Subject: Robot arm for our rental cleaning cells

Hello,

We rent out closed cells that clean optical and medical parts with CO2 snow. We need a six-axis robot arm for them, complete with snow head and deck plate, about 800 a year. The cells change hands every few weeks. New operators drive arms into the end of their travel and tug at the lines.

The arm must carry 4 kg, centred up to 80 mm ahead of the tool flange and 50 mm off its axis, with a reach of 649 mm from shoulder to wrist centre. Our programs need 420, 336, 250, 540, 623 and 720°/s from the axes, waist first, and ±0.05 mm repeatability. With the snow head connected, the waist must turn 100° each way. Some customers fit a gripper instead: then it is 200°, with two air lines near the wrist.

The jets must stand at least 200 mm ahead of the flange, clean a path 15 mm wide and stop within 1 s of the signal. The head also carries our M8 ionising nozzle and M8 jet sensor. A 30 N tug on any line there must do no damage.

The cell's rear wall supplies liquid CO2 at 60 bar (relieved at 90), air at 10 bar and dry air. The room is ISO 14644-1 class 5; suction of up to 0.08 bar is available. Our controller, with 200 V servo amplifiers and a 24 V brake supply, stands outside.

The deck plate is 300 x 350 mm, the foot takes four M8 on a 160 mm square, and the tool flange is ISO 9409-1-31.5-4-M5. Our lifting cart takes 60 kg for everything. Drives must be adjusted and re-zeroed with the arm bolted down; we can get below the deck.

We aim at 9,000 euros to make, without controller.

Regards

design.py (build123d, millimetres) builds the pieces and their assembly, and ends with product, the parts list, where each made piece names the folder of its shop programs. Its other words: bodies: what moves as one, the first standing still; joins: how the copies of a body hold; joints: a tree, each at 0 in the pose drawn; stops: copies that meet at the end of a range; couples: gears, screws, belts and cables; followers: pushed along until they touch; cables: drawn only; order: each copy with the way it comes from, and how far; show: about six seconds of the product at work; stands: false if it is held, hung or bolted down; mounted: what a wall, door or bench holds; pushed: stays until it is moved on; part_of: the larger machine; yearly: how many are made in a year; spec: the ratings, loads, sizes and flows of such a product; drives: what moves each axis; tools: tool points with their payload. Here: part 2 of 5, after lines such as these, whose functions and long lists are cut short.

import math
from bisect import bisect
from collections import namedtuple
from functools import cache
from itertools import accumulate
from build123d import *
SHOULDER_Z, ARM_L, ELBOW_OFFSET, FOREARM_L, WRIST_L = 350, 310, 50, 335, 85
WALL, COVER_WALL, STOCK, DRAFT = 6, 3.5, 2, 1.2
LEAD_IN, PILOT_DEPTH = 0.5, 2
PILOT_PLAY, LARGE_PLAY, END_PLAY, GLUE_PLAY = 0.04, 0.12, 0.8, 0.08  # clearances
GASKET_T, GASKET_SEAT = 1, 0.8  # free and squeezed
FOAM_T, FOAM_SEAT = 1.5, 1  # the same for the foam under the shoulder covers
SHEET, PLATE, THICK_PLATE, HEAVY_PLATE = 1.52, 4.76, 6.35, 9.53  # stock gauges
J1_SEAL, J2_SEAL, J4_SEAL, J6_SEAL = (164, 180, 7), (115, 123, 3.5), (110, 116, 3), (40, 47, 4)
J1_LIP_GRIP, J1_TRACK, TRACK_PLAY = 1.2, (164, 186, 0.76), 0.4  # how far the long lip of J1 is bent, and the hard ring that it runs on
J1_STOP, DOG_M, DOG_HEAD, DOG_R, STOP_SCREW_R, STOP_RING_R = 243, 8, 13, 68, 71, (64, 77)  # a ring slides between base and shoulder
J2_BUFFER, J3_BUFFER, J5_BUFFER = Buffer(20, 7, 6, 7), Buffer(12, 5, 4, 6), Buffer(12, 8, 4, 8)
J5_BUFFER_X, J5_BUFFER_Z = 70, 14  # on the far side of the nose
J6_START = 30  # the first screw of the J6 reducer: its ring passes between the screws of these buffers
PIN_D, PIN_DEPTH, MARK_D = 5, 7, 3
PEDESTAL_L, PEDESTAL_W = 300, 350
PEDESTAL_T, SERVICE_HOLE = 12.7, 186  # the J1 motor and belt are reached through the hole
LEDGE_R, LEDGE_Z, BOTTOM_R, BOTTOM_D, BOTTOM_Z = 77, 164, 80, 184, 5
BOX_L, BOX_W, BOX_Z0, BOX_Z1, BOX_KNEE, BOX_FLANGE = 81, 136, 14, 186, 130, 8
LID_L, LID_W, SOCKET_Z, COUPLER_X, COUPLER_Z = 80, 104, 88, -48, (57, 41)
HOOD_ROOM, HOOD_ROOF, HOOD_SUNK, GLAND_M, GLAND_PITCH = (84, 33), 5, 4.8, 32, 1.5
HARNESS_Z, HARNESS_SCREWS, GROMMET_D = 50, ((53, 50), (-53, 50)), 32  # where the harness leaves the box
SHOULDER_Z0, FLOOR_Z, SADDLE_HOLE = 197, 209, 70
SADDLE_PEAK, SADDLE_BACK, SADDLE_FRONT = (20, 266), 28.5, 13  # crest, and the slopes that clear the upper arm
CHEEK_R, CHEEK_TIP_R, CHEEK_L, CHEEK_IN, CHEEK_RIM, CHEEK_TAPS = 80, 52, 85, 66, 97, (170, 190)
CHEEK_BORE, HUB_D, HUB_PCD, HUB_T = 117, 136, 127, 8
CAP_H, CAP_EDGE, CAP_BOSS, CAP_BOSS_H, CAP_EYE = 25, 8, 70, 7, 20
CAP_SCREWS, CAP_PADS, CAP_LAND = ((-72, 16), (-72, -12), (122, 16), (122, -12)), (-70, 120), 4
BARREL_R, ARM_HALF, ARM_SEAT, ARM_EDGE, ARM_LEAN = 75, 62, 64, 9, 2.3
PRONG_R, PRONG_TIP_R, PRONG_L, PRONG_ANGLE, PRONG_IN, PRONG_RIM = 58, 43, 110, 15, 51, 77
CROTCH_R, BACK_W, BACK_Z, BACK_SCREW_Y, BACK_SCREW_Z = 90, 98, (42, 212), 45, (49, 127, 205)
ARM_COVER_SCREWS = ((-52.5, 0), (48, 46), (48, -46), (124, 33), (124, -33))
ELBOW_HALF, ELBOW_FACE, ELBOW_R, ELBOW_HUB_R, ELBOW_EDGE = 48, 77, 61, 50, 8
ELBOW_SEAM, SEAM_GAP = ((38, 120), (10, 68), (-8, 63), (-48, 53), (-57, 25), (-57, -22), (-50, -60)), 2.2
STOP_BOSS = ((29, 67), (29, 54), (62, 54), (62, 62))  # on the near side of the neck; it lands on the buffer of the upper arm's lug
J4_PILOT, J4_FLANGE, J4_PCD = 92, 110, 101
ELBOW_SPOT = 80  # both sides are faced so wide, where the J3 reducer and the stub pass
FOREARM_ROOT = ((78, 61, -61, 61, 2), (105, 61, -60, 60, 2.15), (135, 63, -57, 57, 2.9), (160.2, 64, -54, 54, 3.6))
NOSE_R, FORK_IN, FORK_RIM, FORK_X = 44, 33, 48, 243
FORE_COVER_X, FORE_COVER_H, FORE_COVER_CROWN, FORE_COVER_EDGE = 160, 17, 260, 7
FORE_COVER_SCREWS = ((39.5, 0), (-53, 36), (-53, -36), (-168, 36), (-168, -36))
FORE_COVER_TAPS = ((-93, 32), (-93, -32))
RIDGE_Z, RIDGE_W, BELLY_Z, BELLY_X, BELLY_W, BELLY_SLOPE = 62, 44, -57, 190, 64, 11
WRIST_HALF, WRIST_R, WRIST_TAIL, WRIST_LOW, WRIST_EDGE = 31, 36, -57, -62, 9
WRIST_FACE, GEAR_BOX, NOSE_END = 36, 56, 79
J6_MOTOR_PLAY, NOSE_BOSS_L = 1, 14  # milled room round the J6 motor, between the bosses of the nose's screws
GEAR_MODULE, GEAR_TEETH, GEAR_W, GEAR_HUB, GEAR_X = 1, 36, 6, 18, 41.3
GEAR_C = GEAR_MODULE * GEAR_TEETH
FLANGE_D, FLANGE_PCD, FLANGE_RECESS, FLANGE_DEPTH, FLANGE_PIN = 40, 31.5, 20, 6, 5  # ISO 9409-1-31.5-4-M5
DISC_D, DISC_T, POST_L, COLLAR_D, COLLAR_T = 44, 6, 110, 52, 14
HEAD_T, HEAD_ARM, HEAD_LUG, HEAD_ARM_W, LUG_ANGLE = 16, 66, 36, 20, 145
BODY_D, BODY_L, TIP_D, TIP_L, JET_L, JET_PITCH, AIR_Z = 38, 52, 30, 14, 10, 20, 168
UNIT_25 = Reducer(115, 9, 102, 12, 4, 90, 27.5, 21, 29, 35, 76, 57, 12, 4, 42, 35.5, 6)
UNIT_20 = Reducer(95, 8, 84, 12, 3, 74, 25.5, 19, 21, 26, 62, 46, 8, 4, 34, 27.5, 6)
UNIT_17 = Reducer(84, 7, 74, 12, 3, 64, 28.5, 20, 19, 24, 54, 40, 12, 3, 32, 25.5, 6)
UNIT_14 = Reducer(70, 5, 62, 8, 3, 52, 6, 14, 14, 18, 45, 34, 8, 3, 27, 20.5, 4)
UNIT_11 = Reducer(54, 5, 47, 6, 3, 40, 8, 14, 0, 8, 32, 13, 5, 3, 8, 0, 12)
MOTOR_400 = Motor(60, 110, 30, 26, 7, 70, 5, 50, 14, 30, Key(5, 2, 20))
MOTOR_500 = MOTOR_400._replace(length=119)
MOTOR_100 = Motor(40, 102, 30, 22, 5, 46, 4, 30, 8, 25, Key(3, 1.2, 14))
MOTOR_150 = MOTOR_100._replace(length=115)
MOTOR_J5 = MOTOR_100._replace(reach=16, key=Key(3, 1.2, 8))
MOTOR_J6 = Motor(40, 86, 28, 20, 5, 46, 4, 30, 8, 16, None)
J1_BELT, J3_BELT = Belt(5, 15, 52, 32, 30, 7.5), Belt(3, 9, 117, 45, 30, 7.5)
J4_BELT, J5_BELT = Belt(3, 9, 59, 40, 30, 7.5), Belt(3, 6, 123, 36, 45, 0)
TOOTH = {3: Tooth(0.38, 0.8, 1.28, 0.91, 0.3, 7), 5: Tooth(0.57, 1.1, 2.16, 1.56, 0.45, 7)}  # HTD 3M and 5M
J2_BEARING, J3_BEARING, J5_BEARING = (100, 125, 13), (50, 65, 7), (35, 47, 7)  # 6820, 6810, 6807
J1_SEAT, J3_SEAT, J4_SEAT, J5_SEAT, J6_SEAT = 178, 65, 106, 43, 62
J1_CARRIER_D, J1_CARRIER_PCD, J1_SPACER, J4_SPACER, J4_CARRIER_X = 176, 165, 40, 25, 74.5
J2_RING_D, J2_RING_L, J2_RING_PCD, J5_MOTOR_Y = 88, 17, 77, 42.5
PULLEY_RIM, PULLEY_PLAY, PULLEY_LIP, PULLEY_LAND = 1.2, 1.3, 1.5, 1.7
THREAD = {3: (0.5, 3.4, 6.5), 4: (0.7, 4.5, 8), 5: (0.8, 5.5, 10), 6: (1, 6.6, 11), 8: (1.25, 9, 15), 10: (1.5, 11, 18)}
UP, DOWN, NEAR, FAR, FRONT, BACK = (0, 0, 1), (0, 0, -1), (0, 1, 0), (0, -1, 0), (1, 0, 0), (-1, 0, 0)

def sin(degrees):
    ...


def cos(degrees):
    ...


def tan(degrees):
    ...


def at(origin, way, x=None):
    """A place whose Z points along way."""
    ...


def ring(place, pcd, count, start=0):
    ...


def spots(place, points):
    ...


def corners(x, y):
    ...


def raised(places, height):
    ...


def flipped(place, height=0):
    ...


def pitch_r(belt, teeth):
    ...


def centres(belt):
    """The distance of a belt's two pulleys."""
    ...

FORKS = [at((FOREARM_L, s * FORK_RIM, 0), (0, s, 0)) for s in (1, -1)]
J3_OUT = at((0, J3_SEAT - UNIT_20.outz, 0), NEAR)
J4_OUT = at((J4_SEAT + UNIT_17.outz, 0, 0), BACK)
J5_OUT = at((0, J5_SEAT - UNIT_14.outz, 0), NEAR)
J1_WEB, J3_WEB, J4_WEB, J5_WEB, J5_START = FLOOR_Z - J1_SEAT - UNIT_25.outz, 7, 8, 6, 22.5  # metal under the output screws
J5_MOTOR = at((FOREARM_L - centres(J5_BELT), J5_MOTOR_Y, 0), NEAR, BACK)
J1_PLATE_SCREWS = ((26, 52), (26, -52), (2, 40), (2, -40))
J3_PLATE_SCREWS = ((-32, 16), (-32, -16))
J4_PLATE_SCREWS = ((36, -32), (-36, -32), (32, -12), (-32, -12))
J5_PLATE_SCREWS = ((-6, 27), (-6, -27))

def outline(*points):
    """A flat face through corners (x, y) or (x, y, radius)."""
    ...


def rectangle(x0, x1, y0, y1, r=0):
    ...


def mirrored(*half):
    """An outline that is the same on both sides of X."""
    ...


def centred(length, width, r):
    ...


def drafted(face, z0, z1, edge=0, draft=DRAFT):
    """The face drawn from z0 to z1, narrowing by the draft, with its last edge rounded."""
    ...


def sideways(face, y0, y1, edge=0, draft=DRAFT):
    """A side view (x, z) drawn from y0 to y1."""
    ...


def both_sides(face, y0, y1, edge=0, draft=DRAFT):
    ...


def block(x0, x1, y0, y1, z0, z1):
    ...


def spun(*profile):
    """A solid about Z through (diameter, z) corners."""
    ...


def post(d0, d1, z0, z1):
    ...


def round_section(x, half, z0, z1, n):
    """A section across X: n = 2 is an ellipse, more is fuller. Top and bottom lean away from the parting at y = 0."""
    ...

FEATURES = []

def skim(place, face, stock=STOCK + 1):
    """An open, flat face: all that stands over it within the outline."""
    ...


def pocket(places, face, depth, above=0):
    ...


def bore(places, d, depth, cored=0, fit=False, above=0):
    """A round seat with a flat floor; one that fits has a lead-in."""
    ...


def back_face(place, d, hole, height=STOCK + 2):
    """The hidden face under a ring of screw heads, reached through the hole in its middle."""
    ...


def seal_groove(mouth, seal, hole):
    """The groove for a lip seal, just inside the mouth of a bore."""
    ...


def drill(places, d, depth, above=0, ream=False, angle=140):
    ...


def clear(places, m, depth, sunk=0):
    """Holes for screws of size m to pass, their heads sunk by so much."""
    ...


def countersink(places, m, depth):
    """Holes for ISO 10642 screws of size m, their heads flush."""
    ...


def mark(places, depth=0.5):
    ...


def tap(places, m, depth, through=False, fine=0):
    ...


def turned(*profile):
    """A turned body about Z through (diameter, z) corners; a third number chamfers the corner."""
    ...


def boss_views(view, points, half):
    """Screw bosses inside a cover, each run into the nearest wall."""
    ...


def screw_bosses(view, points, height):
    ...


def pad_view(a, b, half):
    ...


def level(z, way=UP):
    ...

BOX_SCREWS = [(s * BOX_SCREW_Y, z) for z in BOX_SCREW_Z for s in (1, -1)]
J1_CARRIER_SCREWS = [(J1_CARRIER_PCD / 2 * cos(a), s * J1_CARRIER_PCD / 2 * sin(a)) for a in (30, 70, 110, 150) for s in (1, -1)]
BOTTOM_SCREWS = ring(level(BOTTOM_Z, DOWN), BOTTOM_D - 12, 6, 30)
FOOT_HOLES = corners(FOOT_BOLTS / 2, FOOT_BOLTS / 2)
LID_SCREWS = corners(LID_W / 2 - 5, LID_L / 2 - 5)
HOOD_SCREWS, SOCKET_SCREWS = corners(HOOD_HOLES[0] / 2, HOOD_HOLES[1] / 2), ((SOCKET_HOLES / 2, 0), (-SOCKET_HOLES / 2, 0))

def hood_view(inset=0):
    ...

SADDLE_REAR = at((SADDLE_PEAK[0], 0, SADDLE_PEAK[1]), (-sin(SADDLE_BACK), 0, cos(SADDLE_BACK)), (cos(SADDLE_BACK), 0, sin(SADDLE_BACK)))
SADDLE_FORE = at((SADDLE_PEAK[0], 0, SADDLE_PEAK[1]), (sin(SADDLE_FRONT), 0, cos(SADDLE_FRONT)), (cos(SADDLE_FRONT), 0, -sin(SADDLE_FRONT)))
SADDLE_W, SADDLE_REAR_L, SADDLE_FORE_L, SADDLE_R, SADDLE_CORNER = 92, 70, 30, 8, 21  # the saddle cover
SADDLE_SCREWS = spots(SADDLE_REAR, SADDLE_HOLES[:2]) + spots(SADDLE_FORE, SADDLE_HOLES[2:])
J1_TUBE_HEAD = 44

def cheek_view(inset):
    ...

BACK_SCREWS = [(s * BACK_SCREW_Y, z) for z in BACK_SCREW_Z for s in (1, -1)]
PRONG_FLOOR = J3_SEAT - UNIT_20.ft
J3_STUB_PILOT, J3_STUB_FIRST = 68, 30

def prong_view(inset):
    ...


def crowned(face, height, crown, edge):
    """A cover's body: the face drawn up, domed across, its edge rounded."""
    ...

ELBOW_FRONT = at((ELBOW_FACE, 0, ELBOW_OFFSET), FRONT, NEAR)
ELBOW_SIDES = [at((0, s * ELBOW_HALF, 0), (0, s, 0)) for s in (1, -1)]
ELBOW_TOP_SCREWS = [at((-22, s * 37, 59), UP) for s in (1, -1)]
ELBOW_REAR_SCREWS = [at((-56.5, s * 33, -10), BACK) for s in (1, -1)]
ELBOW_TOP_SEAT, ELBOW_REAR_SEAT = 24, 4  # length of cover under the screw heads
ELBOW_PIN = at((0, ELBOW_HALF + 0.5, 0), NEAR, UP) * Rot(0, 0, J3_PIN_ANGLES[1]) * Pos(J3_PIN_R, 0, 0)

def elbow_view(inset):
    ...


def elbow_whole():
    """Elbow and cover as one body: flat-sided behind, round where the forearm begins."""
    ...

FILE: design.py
def seam_view(shift):
    """All that lies behind the seam of the cover."""
    line = Wire.make_polygon([(x, z) for x, z in (*ELBOW_SEAM, (-120, -60), (-120, 120))])
    return Face(line.offset_2d(shift, Kind.INTERSECTION) if shift else line)


@cache
def elbow_room():
    axis = at((0, 0, ELBOW_OFFSET), FRONT)
    with BuildPart() as room:
        add(both_sides(elbow_view(5), 0, ELBOW_HALF - 4.5, edge=4, draft=DRAFT))
        add(spun((0, -90), (246, -90), (246, 2), (2 * ELBOW_R - 14, ELBOW_FACE - 12), (0, ELBOW_FACE - 12)).moved(axis), mode=Mode.INTERSECT)
    return room.part


@cache
def elbow_skin():
    pads = [post(ELBOW_SPOT - 1, ELBOW_SPOT - 2, -1, STOCK).moved(side) for side in ELBOW_SIDES]
    return elbow_whole() + [sideways(outline(*STOP_BOSS), ELBOW_HALF - 3, ELBOW_R - 0.5), *pads] - sideways(seam_view(0), -60, 60, draft=0)


@cache
def elbow_core():
    inner = J3_SEAT - UNIT_20.outz - J3_WEB - STOCK
    with BuildPart() as core:
        add(elbow_room())
        add(post(70, 76, inner, ELBOW_HALF).moved(at((0, 0, 0), NEAR)), mode=Mode.SUBTRACT)
        add(post(74, 78, ELBOW_HALF - J3_BEARING[2] - 3.5, ELBOW_HALF).moved(at((0, 0, 0), FAR)), mode=Mode.SUBTRACT)
        add(post(10, 11, -12, 0).moved(ELBOW_PIN), mode=Mode.SUBTRACT)
        add([drafted(rectangle(-6, 6, -6, 12, 4) if p.position.Y > 0 else rectangle(-6, 6, -12, 6, 4), 3, -13, draft=0).moved(p) for p in ELBOW_TOP_SCREWS],
            mode=Mode.SUBTRACT)
        add([drafted(rectangle(-6, 14, -6, 6, 4) if p.position.Y > 0 else rectangle(-14, 6, -6, 6, 4), 3, -12, draft=0).moved(p) for p in ELBOW_REAR_SCREWS],
            mode=Mode.SUBTRACT)
        add(post(J4_PILOT - 2 * STOCK, J4_PILOT - 2 * STOCK, -25, STOCK + 1).moved(ELBOW_FRONT))
        add(post(J3_BEARING[1] - 6, J3_BEARING[1] - 6, 0, ELBOW_HALF + STOCK + 1).moved(at((0, 0, 0), FAR)))
    return core.part


def make_elbow():
    with BuildPart() as elbow:
        add(elbow_skin())
        add(elbow_core(), mode=Mode.SUBTRACT)
        near, far = ELBOW_SIDES
        bore(near, ELBOW_SPOT, 0, above=STOCK + 0.5)
        bore(far, ELBOW_SPOT, 0, cored=J3_BEARING[1] - 6, above=STOCK + 0.5)
        bore(near, UNIT_20.outd + PILOT_PLAY, PILOT_DEPTH, fit=True)
        clear(ring(J3_OUT, UNIT_20.opcd, UNIT_20.on), UNIT_20.om, J3_WEB + STOCK)
        drill(ELBOW_PIN, PIN_D, PIN_DEPTH, ream=True)
        mark(at((ELBOW_FACE - 5, -ELBOW_R, ELBOW_OFFSET), FAR))
        bore(far, J3_BEARING[1] + PILOT_PLAY, J3_BEARING[2] + END_PLAY, cored=J3_BEARING[1] - 6, fit=True)
        bore(flipped(J3_OUT, -J3_WEB - STOCK - 0.5), 56, STOCK + 0.5)
        skim(ELBOW_FRONT, rectangle(-65, 65, -65, 65))
        bore(ELBOW_FRONT, J4_PILOT, 14, cored=J4_PILOT - 2 * STOCK, fit=True)
        bore(ELBOW_FRONT * Pos(0, -centres(J4_BELT), 0), 36, 19)  # room for the motor pulley
        tap(ring(ELBOW_FRONT, J4_PCD, 6), 4, 8)
        bore(raised(ELBOW_TOP_SCREWS, 4), 11, 4)
        tap(ELBOW_TOP_SCREWS, 3, 8)
        bore(raised(ELBOW_REAR_SCREWS, 2), 11, 2)
        tap(ELBOW_REAR_SCREWS, 3, 7)
    return elbow.part


@cache
def elbow_cover_skin():
    feet = [post(9, 10, 0, 6).moved(p) for p in ELBOW_TOP_SCREWS + ELBOW_REAR_SCREWS]
    return (elbow_whole() & sideways(seam_view(-SEAM_GAP), -60, 60, draft=0)) + feet


@cache
def elbow_cover_core():
    with BuildPart() as core:
        add(both_sides(elbow_view(COVER_WALL + 0.3), 0, ELBOW_HALF - COVER_WALL + 0.3, edge=4.5))
        add([post(10, 13, -2, 60).moved(p) for p in ELBOW_TOP_SCREWS] + [post(10, 12, -2, 20).moved(p) for p in ELBOW_REAR_SCREWS], mode=Mode.SUBTRACT)
    return core.part


def make_elbow_cover():
    with BuildPart() as cover:
        add(elbow_cover_skin())
        add(elbow_cover_core(), mode=Mode.SUBTRACT)
        for places, seat, top in ((ELBOW_TOP_SCREWS, ELBOW_TOP_SEAT, 44), (ELBOW_REAR_SCREWS, ELBOW_REAR_SEAT, 12)):
            bore(raised(places, top), THREAD[3][2], top - seat)
            clear(raised(places, seat), 3, seat)
    return cover.part


# ================================================================ Forearm
FORK_FLOOR, J5_STUB_PILOT, J5_STUB_FIRST, J4_TUBE_HEAD, PLUG_D = J5_SEAT - UNIT_14.ft, 52, 45, 30, 50
BELLY = at((BELLY_X, 0, BELLY_Z), (sin(BELLY_SLOPE), 0, -cos(BELLY_SLOPE)), (cos(BELLY_SLOPE), 0, sin(BELLY_SLOPE)))
BELLY_L = 50
BELLY_SCREWS = [(BELLY_L / 2 + x, y) for x, y in corners(BELLY_L / 2 - 6, BELLY_W / 2 - 9)]
HAND_X, HAND_Y, HAND_WAY_Z = (270, 294), (FORK_IN + FORK_RIM) / 2, (33, 26)  # each port is drilled down to a barb under the near cover
HAND_PORTS = spots(level(NOSE_R - 0.5), [(x, HAND_Y) for x in HAND_X])
HAND_BARBS = [at((x, FORK_RIM, z), NEAR, BACK) for x, z in zip(HAND_X, HAND_WAY_Z)]
HAND_SUCTION = at((231, HAND_Y, 0.5 - NOSE_R), DOWN)  # opens into the forearm, and so draws on a gripper's housing
FOREARM_MOUTH = at((FOREARM_ROOT[0][0], 0, 0), BACK)
ROOT_SEAM_X, ROOT_SEAM_W, ROOT_SEAM_DEPTH = 150, 1, 0.4  # a fine cast line behind the covers
RIDGE_SCREWS = [(200 + x, y) for x, y in corners(32, 15.5)]


def fork_view(inset, start, corner=4):
    r, x = NOSE_R - inset, start - FOREARM_L
    return outline((x, -r, corner), (r, -r, r), (r, r, r), (x, r, corner))


def forearm_root(inset):
    rows = [(x, half - inset, z0 + inset, z1 - inset, n) for x, half, z0, z1, n in FOREARM_ROOT]
    first, last = rows[0], rows[-1]
    rows = [(first[0] - STOCK - bool(inset), *first[1:]), *rows[1:-1], (last[0] - inset, *last[1:])]
    return Solid.make_loft([round_section(*row) for row in rows])


def root_seam():
    root, plane = forearm_root(0), Plane.YZ.offset(ROOT_SEAM_X)
    floor = scale((root & Face.make_rect(200, 200, plane)).face(), 1 - ROOT_SEAM_DEPTH / ELBOW_R, about=plane.origin, mode=Mode.PRIVATE).face()
    return block(ROOT_SEAM_X, ROOT_SEAM_X + ROOT_SEAM_W, -80, 80, -80, 80) - Solid.extrude(floor, (ROOT_SEAM_W, 0, 0))


@cache
def forearm_skin():
    root_end = FOREARM_ROOT[-1][0]
    belly_end = (FORK_X + 2, BELLY_Z + (FORK_X + 2 - BELLY_X) * tan(BELLY_SLOPE) - STOCK)
    with BuildPart() as skin:
        add(forearm_root(0))
        add(root_seam(), mode=Mode.SUBTRACT)
        add(drafted(outline((0, -80), (root_end - 80 * tan(DRAFT), -80), (root_end - 0.01, 0), (root_end - 80 * tan(DRAFT), 80), (0, 80)), -80, 80, draft=0),
            mode=Mode.INTERSECT)
        add(both_sides(fork_view(-1, root_end - 12).translate((FOREARM_L, 0, 0)), 0, FORK_RIM + STOCK))
        add(both_sides(outline((root_end - 22, 30), (FORK_X + 2, 30), (FORK_X + 2, RIDGE_Z + STOCK, 5), (root_end + 2, RIDGE_Z + STOCK, 5),
                               (root_end - 22, 50)), 0, RIDGE_W / 2, edge=3))
        add(both_sides(outline((root_end - 30, -30), (root_end - 30, BELLY_Z + 4), (BELLY_X, BELLY_Z - STOCK, 30), (*belly_end, 5), (belly_end[0], -30)), 0,
                       BELLY_W / 2, edge=4))
        add(block(FORK_X, FOREARM_L + 60, -FORK_IN, FORK_IN, -80, 80), mode=Mode.SUBTRACT)
    return skin.part


@cache
def forearm_core():
    face, root_end = J4_SEAT + UNIT_17.outz, FOREARM_ROOT[-1][0]
    with BuildPart() as core:
        add(forearm_root(WALL + 0.5))
        add(both_sides(rectangle(root_end - 12, FORK_X - WALL, -NOSE_R + WALL, NOSE_R - WALL, 4), 0, FORK_IN - 3, draft=0))
        add(both_sides(rectangle(root_end + 8, FORK_X - WALL - 1, 0, RIDGE_Z - 10, 4), 0, RIDGE_W / 2 - WALL, draft=0))
        add(spun((0, face - 2 * STOCK), (150, face - 2 * STOCK), (150, face + 3), (64, face + 3), (54, face + J4_WEB + STOCK),
                 (0, face + J4_WEB + STOCK)).moved(level(0, FRONT)), mode=Mode.SUBTRACT)
        add(post(J4_TUBE_HEAD - 2 * STOCK, J4_TUBE_HEAD - 2 * STOCK, face - 10, face + 20).moved(level(0, FRONT)))
        add(post(PLUG_D, PLUG_D, FORK_X - 10, FORK_X + 1).moved(level(0, FRONT)))
        add(drafted(rectangle(12, BELLY_L - 12, -17, 17, 6), -24, 3, draft=0).moved(BELLY))
        for rim, hole, side in zip(FORKS, (UNIT_14.body, J5_STUB_PILOT), (1, -1)):
            start = FORE_COVER_X + 12 - FOREARM_L
            tray = drafted(rectangle(start, 0, WALL - NOSE_R, NOSE_R - WALL, 5), FORK_FLOOR - FORK_RIM, STOCK + 1, draft=0)
            tray -= block(-30, 1, -50, 50, -20, 10)
            tray += post(UNIT_14.od - 2, UNIT_14.od - 2, FORK_FLOOR + STOCK - FORK_RIM, STOCK + 1)
            # The hollow runs on under the rear rim, into the root
            tray += drafted(rectangle(root_end - 12 - FOREARM_L, FORK_X - WALL - FOREARM_L, WALL - NOSE_R, NOSE_R - WALL, 5), -22, -WALL, draft=0)
            tray -= [post(11, 11, -20, 10).translate((x, y, 0)) for x, y in FORE_COVER_SCREWS[1:]]
            if side > 0:
                tray -= [block(-centres(J5_BELT) - x - 6, -centres(J5_BELT) - x + 6, *sorted((y * 0.8, y * 1.6)), -24, J5_MOTOR_Y + STOCK - FORK_RIM)
                         for x, y in J5_PLATE_SCREWS]
                tray -= [drafted(pad_view((x - FOREARM_L, -z), (x - FOREARM_L, -NOSE_R), 5), -20, 10, draft=0) for x, z in zip(HAND_X, HAND_WAY_Z)]
            add(tray.moved(rim))
            add(post(hole - 2 * STOCK, hole - 2 * STOCK, FORK_IN - FORK_RIM - 1, 0).moved(rim))
    return core.part


def make_forearm():
    with BuildPart() as forearm:
        add(forearm_skin())
        add(forearm_core(), mode=Mode.SUBTRACT)
        skim(FOREARM_MOUTH, rectangle(-65, 65, -65, 65))
        bore(FOREARM_MOUTH, J4_FLANGE + 2, 13, cored=100)
        seal_groove(FOREARM_MOUTH, J4_SEAL, J4_FLANGE + 2)
        mark([at((FOREARM_ROOT[0][0] + 9, -ELBOW_R, 0), FAR), at((FOREARM_L + NOSE_R + 0.4, -FORK_IN - 4, 0), FRONT)])
        bore(J4_OUT * Pos(0, 0, 2 * STOCK + 0.5), UNIT_17.body + 6, STOCK + 0.5, cored=J4_TUBE_HEAD - 2 * STOCK)
        bore(J4_OUT * Pos(0, 0, PILOT_DEPTH), UNIT_17.outd + PILOT_PLAY, PILOT_DEPTH, cored=J4_TUBE_HEAD - 2 * STOCK, fit=True)
        bore(J4_OUT, J4_TUBE_HEAD, J4_WEB + STOCK + 0.5, cored=J4_TUBE_HEAD - 2 * STOCK, fit=True)
        back_face(J4_OUT * Pos(0, 0, -J4_WEB), 47, J4_TUBE_HEAD, height=3)
        clear(ring(J4_OUT, UNIT_17.opcd, UNIT_17.on), UNIT_17.om, J4_WEB)
        for rim, hole, screws_ in zip(FORKS, (UNIT_14.body + PILOT_PLAY, J5_STUB_PILOT), ((UNIT_14.n, 0), (4, J5_STUB_FIRST))):
            floor, thick = rim * Pos(0, 0, FORK_FLOOR - FORK_RIM), FORK_FLOOR - FORK_IN
            pocket(rim, rectangle(FORE_COVER_X - 0.6 - FOREARM_L, 60, -64, 64, 8), 0, above=STOCK + 1)
            bore(rim, UNIT_14.od + 1, FORK_RIM - FORK_FLOOR, cored=hole - 2 * STOCK - PILOT_PLAY)
            bore(floor, hole, thick + 1, cored=hole - 2 * STOCK - PILOT_PLAY, fit=True)
            tap(ring(floor, UNIT_14.pcd, *screws_), UNIT_14.m, thick, through=True)
            tap(spots(rim, FORE_COVER_SCREWS), 3, 7)
        pocket(J5_MOTOR, rectangle(-24, 24, -34, 34, 6), 0, above=FORK_RIM - J5_MOTOR_Y)
        tap(spots(J5_MOTOR, J5_PLATE_SCREWS), 4, 8)
        skim(level(RIDGE_Z), rectangle(150, 250, -30, 30))
        tap(spots(level(RIDGE_Z), RIDGE_SCREWS), 4, 7)
        bore(raised([*HAND_PORTS, HAND_SUCTION], 1.5), 10, 1.5)
        for port, z in zip(HAND_PORTS, HAND_WAY_Z):
            drill(port, 4.2, port.position.Z - z + 2)
        tap(HAND_PORTS, 5, WALL)
        tap(HAND_BARBS, 5, 5)
        drill(HAND_BARBS, 3, FORK_RIM - HAND_Y)
        tap(HAND_SUCTION, 5, WALL, through=True)
        skim(BELLY, rectangle(-20, BELLY_L + 10, -40, 40))
        tap(spots(BELLY, BELLY_SCREWS), 3, 6)
    return forearm.part


FORE_COVER_SEAT = 9  # level of the screw heads


@cache
def forearm_cover_skin():
    return crowned(fork_view(0, FORE_COVER_X, 8), FORE_COVER_H, FORE_COVER_CROWN, FORE_COVER_EDGE)


@cache
def forearm_cover_core():
    with BuildPart() as core:
        add(crowned(fork_view(COVER_WALL + 0.2, FORE_COVER_X + COVER_WALL + 2), FORE_COVER_H - COVER_WALL, FORE_COVER_CROWN - COVER_WALL, 3))
        add(screw_bosses(fork_view(0, FORE_COVER_X), FORE_COVER_SCREWS, FORE_COVER_H), mode=Mode.SUBTRACT)
        add([drafted(pad_view((x, y + math.copysign(2, y)), (x, math.copysign(NOSE_R, y)), 4.5), FORE_COVER_H, -STOCK - 1, draft=1)
             for x, y in FORE_COVER_SCREWS[3:]], mode=Mode.SUBTRACT)  # the rear bosses fill their corners
        add([post(8, 9, 7, FORE_COVER_H).translate((x, y, 0)) for x, y in FORE_COVER_TAPS], mode=Mode.SUBTRACT)
    return core.part


def make_forearm_cover():
    with BuildPart() as cover:
        add(forearm_cover_skin())
        add(forearm_cover_core(), mode=Mode.SUBTRACT)
        skim(level(GASKET_SEAT, DOWN), rectangle(-180, 50, -50, 50))
        bore(spots(level(FORE_COVER_H), FORE_COVER_SCREWS), THREAD[3][2], FORE_COVER_H - FORE_COVER_SEAT)
        clear(spots(level(FORE_COVER_SEAT), FORE_COVER_SCREWS), 3, FORE_COVER_SEAT)
        tap(spots(level(FORE_COVER_H - 1.5), FORE_COVER_TAPS), 3, 5)
    return cover.part


# ================================================================ Wrist
WRIST_FRONT = at((WRIST_FACE, 0, 0), FRONT, NEAR)
WRIST_SIDES = [at((0, s * WRIST_HALF, 0), (0, s, 0)) for s in (1, -1)]
NOSE_SCREWS = ((22.5, 22.5), (-22.5, 22.5), (25, -52), (-25, -52))
DOWELS, DOWEL_D, DOWEL_L, DOWEL_SEAT = NOSE_SCREWS[::3], 5, 10, 3  # sleeves round two screws locate the J6 axis and its gear mesh


def wrist_view(inset, front):
    r, tail, low = WRIST_R - inset, WRIST_TAIL + inset, WRIST_LOW + inset
    return outline((front, r), (-r * tan(27), r, r), (tail, -14 - inset / 2, 22 - inset), (tail, low, 13 - inset), (front, low))


@cache
def wrist_housing_skin():
    return both_sides(wrist_view(-0.3, WRIST_FACE + 14), 0, WRIST_HALF + STOCK, edge=WRIST_EDGE + STOCK) - block(WRIST_FACE + STOCK, 80, -40, 40, -80, 50)


@cache
def wrist_housing_core():
    inner = J5_SEAT - UNIT_14.outz - J5_WEB - 1.5
    with BuildPart() as core:
        add(both_sides(wrist_view(3.8, WRIST_FACE + 10), 0, WRIST_HALF - 4.5, edge=4.5, draft=0))
        add([post(52, 56, inner, WRIST_HALF).moved(at((0, 0, 0), way)) for way in (NEAR, FAR)], mode=Mode.SUBTRACT)
        add([post(9, 9, -NOSE_BOSS_L, 12).moved(p) for p in spots(WRIST_FRONT, NOSE_SCREWS)], mode=Mode.SUBTRACT)
        add(post(J5_BEARING[1] - 5, J5_BEARING[1] - 5, 0, WRIST_HALF + STOCK + 1).moved(at((0, 0, 0), FAR)))
    return core.part


def make_wrist_housing():
    with BuildPart() as wrist:
        add(wrist_housing_skin())
        add(wrist_housing_core(), mode=Mode.SUBTRACT)
        skim(WRIST_SIDES, rectangle(-70, 70, -70, 70))
        bore(WRIST_SIDES[0], UNIT_14.outd + PILOT_PLAY, PILOT_DEPTH, fit=True)
        clear(ring(J5_OUT, UNIT_14.opcd, UNIT_14.on, J5_START), UNIT_14.om, J5_WEB + 1)
        drill(at((29, WRIST_HALF, -49), NEAR), 5, 1.2)
        mark(at((32, WRIST_HALF, -39), NEAR), 1.5)
        bore(WRIST_SIDES[1], J5_BEARING[1] + PILOT_PLAY, J5_BEARING[2] + END_PLAY, cored=J5_BEARING[1] - 5, fit=True)
        bore(flipped(J5_OUT, -J5_WEB - 1.5), 41, 1.5)
        skim(WRIST_FRONT, rectangle(-35, 35, -70, 40))
        room = MOTOR_J6.w + 2 * J6_MOTOR_PLAY
        pocket(WRIST_FRONT * Pos(0, -GEAR_C, 0), centred(room, room, 5), NOSE_BOSS_L + 2)
        bore(spots(WRIST_FRONT, DOWELS), DOWEL_D, DOWEL_SEAT)
        tap(spots(WRIST_FRONT, NOSE_SCREWS), 3, 10)
    return wrist.part


# ================================================================ Turned pieces of the joints
C = LEAD_IN
Pulley = namedtuple("Pulley", "unit belt recess bore sunk")
J1_PULLEY, J3_PULLEY = Pulley(UNIT_25, J1_BELT, 4, 29, 0), Pulley(UNIT_20, J3_BELT, 4.5, 12, 3.3)
J4_PULLEY, J5_PULLEY = Pulley(UNIT_17, J4_BELT, 1.5, 19, 0), Pulley(UNIT_14, J5_BELT, 3, 10, 3.3)
J1_CARRIER_T, J2_STUB_T, J3_STUB_T, J5_STUB_T, J4_FLANGE_T, COUPLING_T = J1_SEAT - LEDGE_Z, 6, 5, 3.5, 7, 6
J2_OUT_Z, NIPPLE_Z, BOOT_D, BOOT_L = ARM_SEAT + UNIT_25.outz - CHEEK_RIM, 19, 40, 12.7
J1_TUBE_END, J4_TUBE_END = 122, 53


def input_end(unit, u):
    """The end of a reducer's input shaft, Z pointing away from the reducer."""
    return flipped(unit, -u.depth - u.stub)


def pulley_t(p):
    return p.belt.width + PULLEY_PLAY + 0.2 + PULLEY_LAND - p.recess


def belt_z(p):
    """The middle of the belt, beyond the end of the input shaft."""
    return (pulley_t(p) - PULLEY_LAND - p.recess) / 2


def tip_r(belt, teeth):
    return pitch_r(belt, teeth) - TOOTH[belt.pitch].land


def pulley_view(belt, teeth):
    """HTD teeth, with a groove on +X: a round root, flared flanks and round tips."""
    tooth, r, step, edges = TOOTH[belt.pitch], tip_r(belt, teeth), 360 / teeth, []
    along, across = Vector(cos(tooth.flank), sin(tooth.flank)), Vector(-sin(tooth.flank), cos(tooth.flank))
    root = Vector(r - tooth.depth + tooth.root, 0)
    beside = root + across * (tooth.root + tooth.tip)
    tip = beside + along * (math.sqrt((r - tooth.tip) ** 2 - beside.dot(across) ** 2) - beside.dot(along))  # centre of a tip's radius
    out = tip.normalized()
    flank = [root + across * tooth.root, tip - across * tooth.tip, tip + (out - across).normalized() * tooth.tip, out * r]
    for k in range(teeth):
        rise = [p.rotate(Axis.Z, k * step) for p in flank]
        fall, after = ([Vector(p.X, -p.Y).rotate(Axis.Z, n * step) for p in flank[::-1]] for n in (k, k + 1))
        floor, land = Vector(r - tooth.depth, 0).rotate(Axis.Z, k * step), Vector(r, 0).rotate(Axis.Z, (k + 0.5) * step)
        edges += [Edge.make_three_point_arc(*fall[:3]), Edge.make_line(*fall[2:]), Edge.make_three_point_arc(fall[3], floor, rise[0]),
                  Edge.make_line(*rise[:2]), Edge.make_three_point_arc(*rise[1:]), Edge.make_three_point_arc(rise[3], land, after[0])]
    return Face(Wire(edges))


def reducer_pulley(p):
    """It is turned from toothed pulley stock, and centred on the input shaft. It has no flanges, so that the belt slides on from its end;
    the motor's pulley guides the belt."""
    u, top, tips = p.unit, pulley_t(p), round(2 * tip_r(p.belt, p.belt.driven), 1)
    land, seat = math.floor(tips - 2 * TOOTH[p.belt.pitch].depth - 0.2), u.ind + PILOT_PLAY
    with BuildPart() as pulley:
        turned((p.bore, 0), (seat, 0), (seat, -p.recess, 0.3), (tips + 1, -p.recess, 0.9), (tips + 1, top - PULLEY_LAND, 0.9), (land, top - PULLEY_LAND),
               (land, top), (p.bore, top, 0.3))
        extrude(pulley_view(p.belt, p.belt.driven), 2 * p.belt.width, both=True, mode=Mode.INTERSECT)
        clear(ring(level(top), u.ipcd, 6), 3, top, sunk=p.sunk)
    return pulley.part


def make_j1_pulley():
    return reducer_pulley(J1_PULLEY)


def make_j3_pulley():
    return reducer_pulley(J3_PULLEY)


def make_j4_pulley():
    return reducer_pulley(J4_PULLEY)


def make_j5_pulley():
    return reducer_pulley(J5_PULLEY)

def make_j1_carrier():
    d, seat = J1_CARRIER_D - LARGE_PLAY, UNIT_25.body + PILOT_PLAY
    with BuildPart() as carrier:
        turned((seat, -J1_CARRIER_T, C), (d, -J1_CARRIER_T, C), (d, 0, C), (seat, 0, C))
        clear(spots(level(0), J1_CARRIER_SCREWS), 5, J1_CARRIER_T)
        tap(ring(level(0), UNIT_25.pcd, UNIT_25.n), UNIT_25.m, 9)
        tap(spots(level(0), [(centres(J1_BELT) - x, y) for x, y in J1_PLATE_SCREWS]), 5, J1_CARRIER_T, through=True)
        tap(Pos(STOP_SCREW_R, 0, 0), DOG_M, J1_CARRIER_T, through=True)
    return carrier.part


def make_j2_hub():
    pilot, low = CHEEK_BORE - LARGE_PLAY, J2_OUT_Z - PILOT_DEPTH
    with BuildPart() as hub:
        turned((0, J2_OUT_Z), (UNIT_25.outd + PILOT_PLAY, J2_OUT_Z), (UNIT_25.outd + PILOT_PLAY, low, C), (pilot, low, C), (pilot, 0), (HUB_D, 0, C),
               (HUB_D, HUB_T, C), (BOOT_D, HUB_T), (BOOT_D, NIPPLE_Z, C), (0, NIPPLE_Z))
        clear(ring(level(HUB_T), HUB_PCD, 8, 22.5), 4, HUB_T)
        clear(ring(level(HUB_T), UNIT_25.opcd, UNIT_25.on), UNIT_25.om, HUB_T - J2_OUT_Z)
        tap(level(NIPPLE_Z), 6, 8)
        drill(level(NIPPLE_Z), 4, NIPPLE_Z - J2_OUT_Z + 0.5)  # grease way
    return hub.part


# The saddles that hold the harness on the stubs: distance from the axis, half width and height inside, and the way that the harness comes from
Saddle = namedtuple("Saddle", "x half high angle")
J2_SADDLE, J3_SADDLE, J5_SADDLE, SADDLE_T, SADDLE_FOOT = Saddle(51.5, 15.2, 8.2, 0), Saddle(35, 8.3, 8.2, 0), Saddle(28, 4.1, 4, 180), 0.8, 4.4
J6_SADDLE, J6_SADDLE_AT = J5_SADDLE._replace(x=0), (4, 4)  # it holds the J6 leads to the back of the wrist plate, at this y and z
SHOULDER_EARTH = Pos(37, -37, J2_STUB_T)


def saddle_place(s, height):
    return Rot(0, 0, s.angle) * Pos(s.x, 0, height)


def saddle_screws(s, height, place=Location()):
    return spots(place * saddle_place(s, height), ((0, s.half + SADDLE_FOOT), (0, -s.half - SADDLE_FOOT)))


def stub(flange, thick, pilot, pilot_l, bearing, start, bore_d, pcd, count, m, first, saddle, end_play=0):
    """The hollow pin on the far side of a fork: it carries the support bearing and passes the cables."""
    d, outer, width = bearing
    d, neck, stop = d - PILOT_PLAY, d + round((outer - d) / 4), end_play - start
    with BuildPart() as pin:
        turned((bore_d, -start - width, 1), (d, -start - width, C), (d, stop), (neck, stop), (neck, -pilot_l), (pilot, -pilot_l, C), (pilot, 0),
               (flange, 0, 0.3), (flange, thick, C), (bore_d, thick, 2.5))
        clear(ring(level(thick), pcd, count, first), m, thick)
        clear_of_pilot = math.hypot(saddle.x, saddle.half + SADDLE_FOOT) > pilot / 2  # then these threads also jack the stub out
        tap(saddle_screws(saddle, thick), 3, thick, through=clear_of_pilot)
    return pin.part


J2_STUB_START, J3_STUB_START, J5_STUB_START = CHEEK_RIM - ARM_SEAT, PRONG_FLOOR - ELBOW_HALF, FORK_FLOOR - WRIST_HALF


def make_j2_stub():
    with BuildPart() as pin:
        add(stub(HUB_D, J2_STUB_T, CHEEK_BORE - LARGE_PLAY, CHEEK_RIM - CHEEK_IN, J2_BEARING, J2_STUB_START, 92, HUB_PCD, 8, 4, 22.5, J2_SADDLE, END_PLAY))
        tap(SHOULDER_EARTH, 4, 9)
        tap(ring(level(J2_STUB_T), HUB_PCD, 2, 90), 4, J2_STUB_T, through=True)  # to jack it out
    return pin.part


def make_j3_stub():
    return stub(UNIT_20.od - 1, J3_STUB_T, J3_STUB_PILOT - PILOT_PLAY, PRONG_FLOOR - PRONG_IN, J3_BEARING, J3_STUB_START, 42, UNIT_20.pcd, 6, 3,
                J3_STUB_FIRST, J3_SADDLE)


def make_j5_stub():
    return stub(UNIT_14.od, J5_STUB_T, J5_STUB_PILOT - PILOT_PLAY, FORK_FLOOR - FORK_IN, J5_BEARING, J5_STUB_START, 28, UNIT_14.pcd, 4, 3,
                J5_STUB_FIRST, J5_SADDLE)


def make_j2_motor_ring():
    seat = MOTOR_500.spigot + PILOT_PLAY
    with BuildPart() as motor_ring:
        turned((seat, 0, C), (J2_RING_D, 0, C), (J2_RING_D, J2_RING_L), (62 - PILOT_PLAY, J2_RING_L), (62 - PILOT_PLAY, J2_RING_L + 1.5, C),
               (seat, J2_RING_L + 1.5, C))
        clear(ring(level(0, DOWN), J2_RING_PCD, 4), 4, J2_RING_L)
        tap(ring(level(0, DOWN), MOTOR_500.pcd, 4, 45), MOTOR_500.m, 11)
        drill(Rot(0, 0, -COUPLING_SCREW) * at((J2_RING_D / 2, 0, J2_RING_L - UNIT_25.stub - COUPLING_T / 2), FRONT), 5, (J2_RING_D - seat) / 2 + 1)  # way for the key to the set screw
    return motor_ring.part


COUPLING_D, COUPLING_L, COUPLING_SUNK, COUPLING_SCREW = 46, 16, 3, 150


def keyway_to(m):
    return m.shaft / 2 + m.key.out + 0.3


def keyway(m, z0, z1):
    return block(0, keyway_to(m), -m.key.w / 2, m.key.w / 2, z0, z1)


def make_j2_coupling():
    pilot, shaft = UNIT_25.bore - PILOT_PLAY, MOTOR_500.shaft + 0.02
    with BuildPart() as coupling:
        turned((shaft, -COUPLING_L, C), (pilot, -COUPLING_L, C), (pilot, 0), (COUPLING_D, 0, 0.3), (COUPLING_D, COUPLING_T, 0.3), (shaft, COUPLING_T, C))
        clear(ring(level(COUPLING_T), UNIT_25.ipcd, 6), 3, COUPLING_T, sunk=COUPLING_SUNK)
        tap(Rot(0, 0, COUPLING_SCREW) * at((COUPLING_D / 2, 0, COUPLING_T / 2), FRONT), 3, (COUPLING_D - shaft) / 2 + 0.3, through=True)
        add(keyway(MOTOR_500, -COUPLING_L, COUPLING_T), mode=Mode.SUBTRACT)
    return coupling.part


def make_j4_carrier():
    seat, pilot, back, face = UNIT_17.body + PILOT_PLAY, J4_PILOT - PILOT_PLAY, J4_CARRIER_X - J4_SEAT, ELBOW_FACE - J4_SEAT
    with BuildPart() as carrier:
        turned((seat, back, C), (pilot, back, C), (pilot, face), (J4_FLANGE, face, 0.3), (J4_FLANGE, face + J4_FLANGE_T, C), (UNIT_17.od, face + J4_FLANGE_T),
               (UNIT_17.od, 0, C), (seat, 0, C))
        clear(ring(level(face + J4_FLANGE_T), J4_PCD, 6, 90), 4, J4_FLANGE_T)
        tap(ring(level(0), UNIT_17.pcd, UNIT_17.n), UNIT_17.m, 9)
        tap([at((centres(J4_BELT) + y, x, back), DOWN) for x, y in J4_PLATE_SCREWS], 4, 9)
    return carrier.part


def cable_tube(u, head, web, length, collar):
    """Lines a reducer's spinning bore. Its head slides into the driven link and is bonded there; z = 0 is under its collar."""
    d, inner = u.bore - 2, u.bore - 4.5
    with BuildPart() as tube:
        turned((inner, -length, 0.4), (d, -length, 0.4), (d, 1 - web), (head - GLUE_PLAY, 1 - web, C), (head - GLUE_PLAY, 0), (collar, 0), (collar, 2, 0.4),
               (inner, 2, 1.8))
    return tube.part


def make_j1_cable_tube():
    return cable_tube(UNIT_25, J1_TUBE_HEAD, J1_WEB, FLOOR_Z - J1_TUBE_END, J1_TUBE_HEAD + 4)


def make_j4_cable_tube():
    return cable_tube(UNIT_17, J4_TUBE_HEAD, J4_WEB, J4_SEAT + UNIT_17.outz + J4_WEB - J4_TUBE_END, J4_TUBE_HEAD + 3)


GEAR_BACKLASH, GEAR_HUB_L, GEAR_BORE = 0.1, 6, MOTOR_J6.shaft + 0.02


def gear_view():
    """Involute teeth, 20 degrees, one of them on +X."""
    pitch, edges = GEAR_MODULE * GEAR_TEETH / 2, []
    base, root, tip = pitch * cos(20), pitch - 1.25 * GEAR_MODULE, pitch + GEAR_MODULE

    def flank(r):
        pressure = math.acos(min(base / r, 1))
        return math.degrees((math.pi * GEAR_MODULE / 2 - GEAR_BACKLASH) / (2 * pitch) + tan(20) - math.radians(20) - math.tan(pressure) + pressure)

    for k in range(GEAR_TEETH):
        middle, step = 360 * k / GEAR_TEETH, 360 / GEAR_TEETH
        rise, fall = ([(r * cos(middle + s * flank(r)), r * sin(middle + s * flank(r))) for r in (root, pitch, tip)] for s in (-1, 1))
        after = (root * cos(middle + step - flank(root)), root * sin(middle + step - flank(root)))
        edges += [Edge.make_three_point_arc(*rise), Edge.make_line(rise[2], fall[2]), Edge.make_three_point_arc(*fall[::-1]), Edge.make_line(fall[0], after)]
    return Face(Wire(edges))


def make_j6_gear():
    tips, shaft, top = GEAR_MODULE * (GEAR_TEETH + 2), GEAR_BORE, GEAR_HUB_L + GEAR_W
    with BuildPart() as gear:
        turned((shaft, 0, 0.3), (GEAR_HUB, 0, 0.3), (GEAR_HUB, GEAR_HUB_L), (tips, GEAR_HUB_L), (tips, top), (shaft, top, 0.3))
        extrude(rectangle(-tips, tips, -tips, tips).translate((0, 0, GEAR_HUB_L)) - gear_view().translate((0, 0, GEAR_HUB_L)), GEAR_W, dir=UP,
                mode=Mode.SUBTRACT)
        tap(at((GEAR_HUB / 2, 0, GEAR_HUB_L / 2), FRONT), 3, (GEAR_HUB - shaft) / 2 + 0.4, through=True)
    return gear.part


FLANGE_T = WRIST_L - J6_SEAT - UNIT_11.outz
J6_DOWEL_D, J6_DOWEL_L, J6_DOWEL_R, J6_DOWEL_SEAT = 3, 8, 13, 4.2  # a dowel, trapped in two blind holes, takes the reducer's torque to the flange
J6_DOWEL = at((-J6_DOWEL_R, 0, -FLANGE_T), DOWN)


def make_tool_flange():
    with BuildPart() as flange:
        turned((0, -FLANGE_T - 2.5), (6 - PILOT_PLAY, -FLANGE_T - 2.5, C), (6 - PILOT_PLAY, -FLANGE_T), (FLANGE_D - 0.02, -FLANGE_T, 0.3),
               (FLANGE_D - 0.02, 0, C), (FLANGE_RECESS, 0, C), (FLANGE_RECESS, -FLANGE_DEPTH), (0, -FLANGE_DEPTH))
        tap(ring(level(0), FLANGE_PCD, 4, 45), 5, FLANGE_T, through=True)
        drill(Pos(FLANGE_PCD / 2, 0, 0), FLANGE_PIN, 6, ream=True)
        drill(J6_DOWEL, J6_DOWEL_D, J6_DOWEL_SEAT, ream=True)
        countersink(ring(level(-FLANGE_DEPTH), UNIT_11.opcd, UNIT_11.on), UNIT_11.om, FLANGE_T - FLANGE_DEPTH)
        mark(at((0, FLANGE_D / 2, -3), NEAR), 0.3)
    return flange.part


# ================================================================ Wrist nose: barrel and gear box
NOSE = WRIST_FRONT * Pos(0, 0, PLATE)
NOSE_BOX_H, NOSE_H, NOSE_SEAT = (x - WRIST_FACE - PLATE for x in (GEAR_BOX, NOSE_END, 52))
GEAR_ROOM, GEAR_FILLER = GEAR_MODULE * (GEAR_TEETH + 2) + 3, at((-WRIST_HALF, -GEAR_C, 8), BACK)  # the gears run in grease
J5_BUFFERS = [at((-WRIST_HALF, s * J5_BUFFER_Z, J5_BUFFER_X - WRIST_FACE - PLATE), BACK) for s in (1, -1)]


def barrel_view():
    return (Face(Wire.make_circle(WRIST_R)) & rectangle(-WRIST_HALF, WRIST_HALF, -50, 50)).face()


def nose_view():
    return (barrel_view() + outline((-WRIST_HALF, 0), (-WRIST_HALF, WRIST_LOW, WRIST_EDGE), (WRIST_HALF, WRIST_LOW, WRIST_EDGE), (WRIST_HALF, 0))).face()


def make_wrist_nose():
    back, seat = level(0, DOWN), J6_SEAT + UNIT_11.ft - WRIST_FACE - PLATE
    with BuildPart() as nose:
        extrude(nose_view(), NOSE_BOX_H, dir=UP)
        extrude(barrel_view(), NOSE_H, dir=UP)
        bore(back, UNIT_11.od + 1, seat)
        bore(back * Pos(0, GEAR_C, 0), GEAR_ROOM, NOSE_BOX_H - 2)
        bore(ring(back * Pos(0, GEAR_C, 0), MOTOR_J6.pcd, 4, 45), 5.5, 1.5)  # room for the motor screws' tips
        bore(flipped(Location(), seat), UNIT_11.body + PILOT_PLAY, NOSE_H - seat + 0.5, fit=True)
        tap(ring(flipped(Location(), seat), UNIT_11.pcd, UNIT_11.n, 90 + J6_START), UNIT_11.m, 6)
        bore([at((x, y, 0), DOWN) for x, y in DOWELS], DOWEL_D, DOWEL_SEAT)
        bore(level(NOSE_H), J6_SEAL[1], J6_SEAL[2], fit=True)
        tap(J5_BUFFERS, J5_BUFFER.m, J5_BUFFER.stud + 1.5)
        tap(GEAR_FILLER, 6, WRIST_HALF - GEAR_ROOM / 2 + 0.5, through=True)
        mark([at((-WRIST_HALF, 0, 8), BACK), level(NOSE_H) * Pos(-27.5, 0, 0)])  # zeros of J5 and J6
        mark([at((WRIST_HALF, -27, 5), FRONT), *(Rot(0, 0, a) * at((WRIST_R, 0, 21), FRONT) for a in (-38, -50))], 1)
        for top, points in ((NOSE_H, NOSE_SCREWS[:2]), (NOSE_BOX_H, NOSE_SCREWS[2:])):
            clear(spots(level(top), points), 3, top, sunk=top - NOSE_SEAT)
    return nose.part


# ================================================================ Sheet pieces
SLOT = 2  # travel of a motor plate, to tension its belt


def flat(face, thickness, holes=(), slots=()):
    """A laser-cut blank; holes and slots are (x, y, d), slots also have their angle."""
    with BuildPart() as blank:
        with BuildSketch() as view:
            add(face)
            for x, y, d in holes:
                with Locations((x, y)):
                    Circle(d / 2, mode=Mode.SUBTRACT)
            for x, y, d, angle in slots:
                with Locations((x, y)):
                    SlotCenterToCenter(SLOT, d, rotation=angle, mode=Mode.SUBTRACT)
        extrude(amount=thickness)
    FEATURES.append(dict(kind="blank", view=view.sketch.face(), thickness=thickness))
    return blank.part


def motor_plate(face, thickness, motor, screws, m, angle=0):
    with BuildPart() as plate:
        add(flat(face, thickness, [(0, 0, motor.spigot + 0.4)], [(x, y, THREAD[m][1], angle) for x, y in screws]))
        tap(ring(level(thickness), motor.pcd, 4, 45), motor.m, thickness, through=True)
    return plate.part


def make_j1_motor_plate():
    return motor_plate(mirrored((35, 60, 6), (20, 60, 6), (-7, 46, 5), (-7, 30, 3), (-30, 30, 6)), THICK_PLATE, MOTOR_400, J1_PLATE_SCREWS, 5)


def make_j3_motor_plate():
    return motor_plate(rectangle(-39, 21.5, -22, 22, 5), PLATE, MOTOR_150, J3_PLATE_SCREWS, 4)


def make_j4_motor_plate():
    view = mirrored((20.5, 21, 5), (-4, 36, 5), (-27, 41, 5), (-38.5, 41, 5), (-38.5, 28, 4), (-22, 21, 4)).rotate(Axis.Z, 90)
    return motor_plate(view, PLATE, MOTOR_100, J4_PLATE_SCREWS, 4, 90)


def make_j5_motor_plate():
    return motor_plate(rectangle(-21.5, 21.5, -32.5, 32.5, 6), PLATE, MOTOR_J5, J5_PLATE_SCREWS, 4)


RING_SLIDE = J1_STOP - 180 + 2 * math.degrees(math.asin(DOG_HEAD / 2 / DOG_R))  # how far the shoulder's dog pushes the ring, each way


def make_j1_stop_ring():
    """It slides round the reducer's flange. The shoulder's dog takes it along by its own, until an end of its wide part meets the carrier's screw."""
    (narrow, wide), end = STOP_RING_R, RING_SLIDE + math.degrees(math.asin(DOG_HEAD / 2 / STOP_SCREW_R))
    with BuildSketch() as view:
        Circle(wide)
        add(mirrored((1, tan(end)), (wide, wide * tan(end))), mode=Mode.SUBTRACT)
        Circle(narrow)
    with BuildPart() as stop_ring:
        add(flat(view.sketch.face(), HEAVY_PLATE, [(0, 0, UNIT_25.od + 0.6)]))
        tap(level(HEAVY_PLATE) * Pos(-DOG_R, 0, 0), DOG_M, HEAVY_PLATE, through=True)
    return stop_ring.part


def make_j1_seal_track():
    inner, d, thickness = J1_TRACK
    return flat(Face(Wire.make_circle(d / 2)), thickness, [(0, 0, inner)])


def make_wrist_plate():
    with BuildPart() as plate:
        add(flat(nose_view(), PLATE, [(0, -GEAR_C, MOTOR_J6.spigot - STOCK)]))
        bore(level(PLATE) * Pos(0, -GEAR_C, 0), MOTOR_J6.spigot + PILOT_PLAY, PLATE + 0.5, cored=MOTOR_J6.spigot - STOCK, fit=True)
        drill(spots(level(PLATE), DOWELS), DOWEL_D, PLATE + 1, ream=True)
        clear(spots(level(PLATE), NOSE_SCREWS[1:3]), 3, PLATE)
        tap(saddle_screws(J6_SADDLE, 0, level(PLATE) * Pos(*J6_SADDLE_AT, 0) * Rot(0, 0, 90)), 3, PLATE, through=True)
        tap(ring(level(PLATE) * Pos(0, -GEAR_C, 0), MOTOR_J6.pcd, 4, 45), MOTOR_J6.m, PLATE, through=True)
    return plate.part


def holes(points, m):
    return [(x, y, THREAD[m][1]) for x, y in points]


def make_pedestal_plate():
    with BuildPart() as plate:
        add(flat(rectangle(-PEDESTAL_L / 2, PEDESTAL_L / 2, -PEDESTAL_W / 2, PEDESTAL_W / 2, 2), PEDESTAL_T, [(0, 0, SERVICE_HOLE)]))
        tap(spots(level(PEDESTAL_T), FOOT_HOLES), 8, PEDESTAL_T, through=True)
    return plate.part


def make_bottom_plate():
    return flat(Face(Wire.make_circle(BOTTOM_D / 2 - 0.5)), SHEET, holes([(p.position.X, p.position.Y) for p in BOTTOM_SCREWS], 4))


def make_harness_plate():
    reach = HARNESS_SCREWS[0][0] + 5
    view = mirrored((HARNESS_Z + 22, 22, 6), (HARNESS_Z + 6, reach, 4), (HARNESS_Z - 6, reach, 4), (HARNESS_Z - 22, 22, 6)).rotate(Axis.Z, 90)
    return flat(view, SHEET, [(0, HARNESS_Z, GROMMET_D), *holes(HARNESS_SCREWS, 3)])


def make_box_lid():
    return flat(rectangle(-LID_W / 2, LID_W / 2, -LID_L / 2, LID_L / 2, 4), SHEET, holes(LID_SCREWS, 3))


def make_back_plate():
    return flat(rectangle(-BACK_W / 2, BACK_W / 2, *BACK_Z, 5), SHEET, holes(BACK_SCREWS, 3))


def make_belly_plate():
    return flat(rectangle(1, BELLY_L - 1, 4 - BELLY_W / 2, BELLY_W / 2 - 4, 4), SHEET, holes(BELLY_SCREWS, 3))


def gasket(outer, inner, bosses, screws, m):
    """Follows a cover's rim and its screw bosses."""
    return flat((outer - (inner - bosses).faces().sort_by(SortBy.AREA)[-1]).face(), GASKET_T, holes(screws, m))


def make_box_gasket():
    outer, inner = (rectangle(inset - BOX_W / 2, BOX_W / 2 - inset, BOX_Z0 + inset, BOX_Z1 + 2 - inset, 6) for inset in (0.2, 5))
    return gasket(outer, inner, boss_views(outer, BOX_SCREWS, 7), BOX_SCREWS, 4)


def make_hood_gasket():
    return flat((hood_view(0.2) - centred(*HOOD_ROOM, 6)).face(), GASKET_T, holes(HOOD_SCREWS, 4))


def make_shoulder_gasket():
    return flat((cheek_view(0.1) - cheek_view(CAP_LAND - 0.3)).face(), FOAM_T)


def make_arm_gasket():
    return gasket(prong_view(0.2), prong_view(COVER_WALL + 0.5), boss_views(prong_view(0), ARM_COVER_SCREWS, 4.2), ARM_COVER_SCREWS, 3)


def make_forearm_gasket():
    outer = fork_view(0.2, FORE_COVER_X + 0.2, 8)
    return gasket(outer, fork_view(COVER_WALL + 0.5, FORE_COVER_X + COVER_WALL + 2), boss_views(outer, FORE_COVER_SCREWS, 4.2), FORE_COVER_SCREWS, 3)


def bent(corner_view, width, y0):
    """A strip of sheet, bent as its side view shows."""
    return sideways(corner_view, y0, y0 + width, draft=0)


def saddle_corners():
    """What is cut off the cover's rear corners, to pass the buffer."""
    x, y = -SADDLE_REAR_L, SADDLE_W / 2
    return [outline((x, s * y), (x, s * (y - SADDLE_CORNER)), (x + SADDLE_CORNER, s * y)) for s in (1, -1)]


def make_saddle_cover():
    def line(height, r):
        crest = (SADDLE_REAR * Pos(height * tan((SADDLE_BACK + SADDLE_FRONT) / 2), 0, height)).position
        ends = [(place * Pos(x, 0, height)).position for place, x in ((SADDLE_REAR, -SADDLE_REAR_L), (SADDLE_FORE, SADDLE_FORE_L))]
        return [(ends[0].X, ends[0].Z), (crest.X, crest.Z, r), (ends[1].X, ends[1].Z)]

    with BuildPart() as cover:
        add(bent(outline(*line(0, SADDLE_R), *line(SHEET, SADDLE_R + SHEET)[::-1]), SADDLE_W, -SADDLE_W / 2))
        add([post(THREAD[3][1], THREAD[3][1], -1, 3).moved(p) for p in SADDLE_SCREWS], mode=Mode.SUBTRACT)
        add([drafted(cut, -1, 3, draft=0).moved(SADDLE_REAR) for cut in saddle_corners()], mode=Mode.SUBTRACT)
    return cover.part


VALVE_X, VALVE_PORT_Z, CONDUIT_D, CLIP_X, CLIP_Y = 223, 19, 40, 86, 29
VALVE_PLATE = level(RIDGE_Z)
VALVE_SCREWS = ((VALVE_X - 17.5, 8), (VALVE_X - 17.5, -8))


def make_valve_plate():
    view = mirrored((264, 21, 4), (112, 21, 8), (100, 35, 5), (ELBOW_FACE + 2, 35, 4))  # its tail stops short of the elbow's neck
    with BuildPart() as plate:
        add(flat(view, PLATE, holes(RIDGE_SCREWS, 4)))
        tap(spots(level(PLATE), VALVE_SCREWS), 3, PLATE, through=True)
        tap(level(PLATE) * Pos(CLIP_X, CLIP_Y, 0), 4, PLATE, through=True)
    return plate.part


CAP_SPACER, CONDUIT_LEAN = 16, 24  # the plate that holds the upper conduit stands on the far cover's screws
CONDUIT_CLIPS = [Pos(-45, -24, PLATE) * Rot(0, 0, CONDUIT_LEAN), Pos(80, 0, PLATE)]


def make_conduit_plate():
    view = mirrored((130, 22, 8), (90, 38, 10), (-62, 32, 10), (-80, 22, 8))
    with BuildPart() as plate:
        add(flat(view, PLATE, [(0, 0, CAP_EYE + 12), *holes(CAP_SCREWS, 3)]))
        tap([clip * Pos(0, CLIP_Y, 0) for clip in CONDUIT_CLIPS], 4, PLATE, through=True)
    return plate.part


# ================================================================ Snow head
COLLAR_Z = DISC_T + POST_L
HEAD_Z = COLLAR_Z + COLLAR_T
BODY_Z = HEAD_Z + HEAD_T
TIP_Z = BODY_Z + BODY_L
HEAD_SCREWS = [(22.3 * cos(a), 22.3 * sin(a)) for a in (0, 90, 270)]
BODY_SCREWS, JETS = ((0, 12.5), (0, -12.5)), ((JET_PITCH / 2, 0), (-JET_PITCH / 2, 0))
BRACKET_X, BRACKET_FLAP, BRACKET_W, BRACKET_T, BRACKET_R, LANCE_HOLE = 28, 24, 20, 2.66, 2.7, 8.4
BRACKET_SCREWS = ((BRACKET_X + 5, 6.5), (BRACKET_X + 5, -6.5))
LANCE_AIM, LANCE_LEAN, LANCE_OUT = 30, 45, 14  # the lance points so far ahead of the jets; its lean, and its hole's distance from the bend
LANCE_RISE = LANCE_OUT * sin(LANCE_LEAN)
LANCE_X = (TIP_Z + TIP_L + JET_L + LANCE_AIM - HEAD_Z - LANCE_RISE) * tan(LANCE_LEAN)
LANCE_SEAT = at((LANCE_X, 0, -LANCE_RISE), (-sin(LANCE_LEAN), 0, -cos(LANCE_LEAN)), NEAR)
PURGE_PORT, SENSOR_PORT = at((52, -HEAD_ARM_W / 2, HEAD_T / 2), FAR, DOWN), at((HEAD_LUG * cos(LUG_ANGLE), HEAD_LUG * sin(LUG_ANGLE), 0), DOWN)
HEAD_FLAT, PURGE_X = 24.5, 44  # the seat of the CO2 banjo, and the hole that blows dry air on the cleaned place
CO2_PORT = at((-HEAD_FLAT, 0, HEAD_T / 2), BACK, DOWN)
BANJO_D, BANJO_H, BANJO_L, BANJO_GRIP, BANJO_ANGLE = 10, 12, 14, 8, 30  # the banjo stands still while its hollow screw is tightened
SEAL_RING_T = 1  # DIN 7603
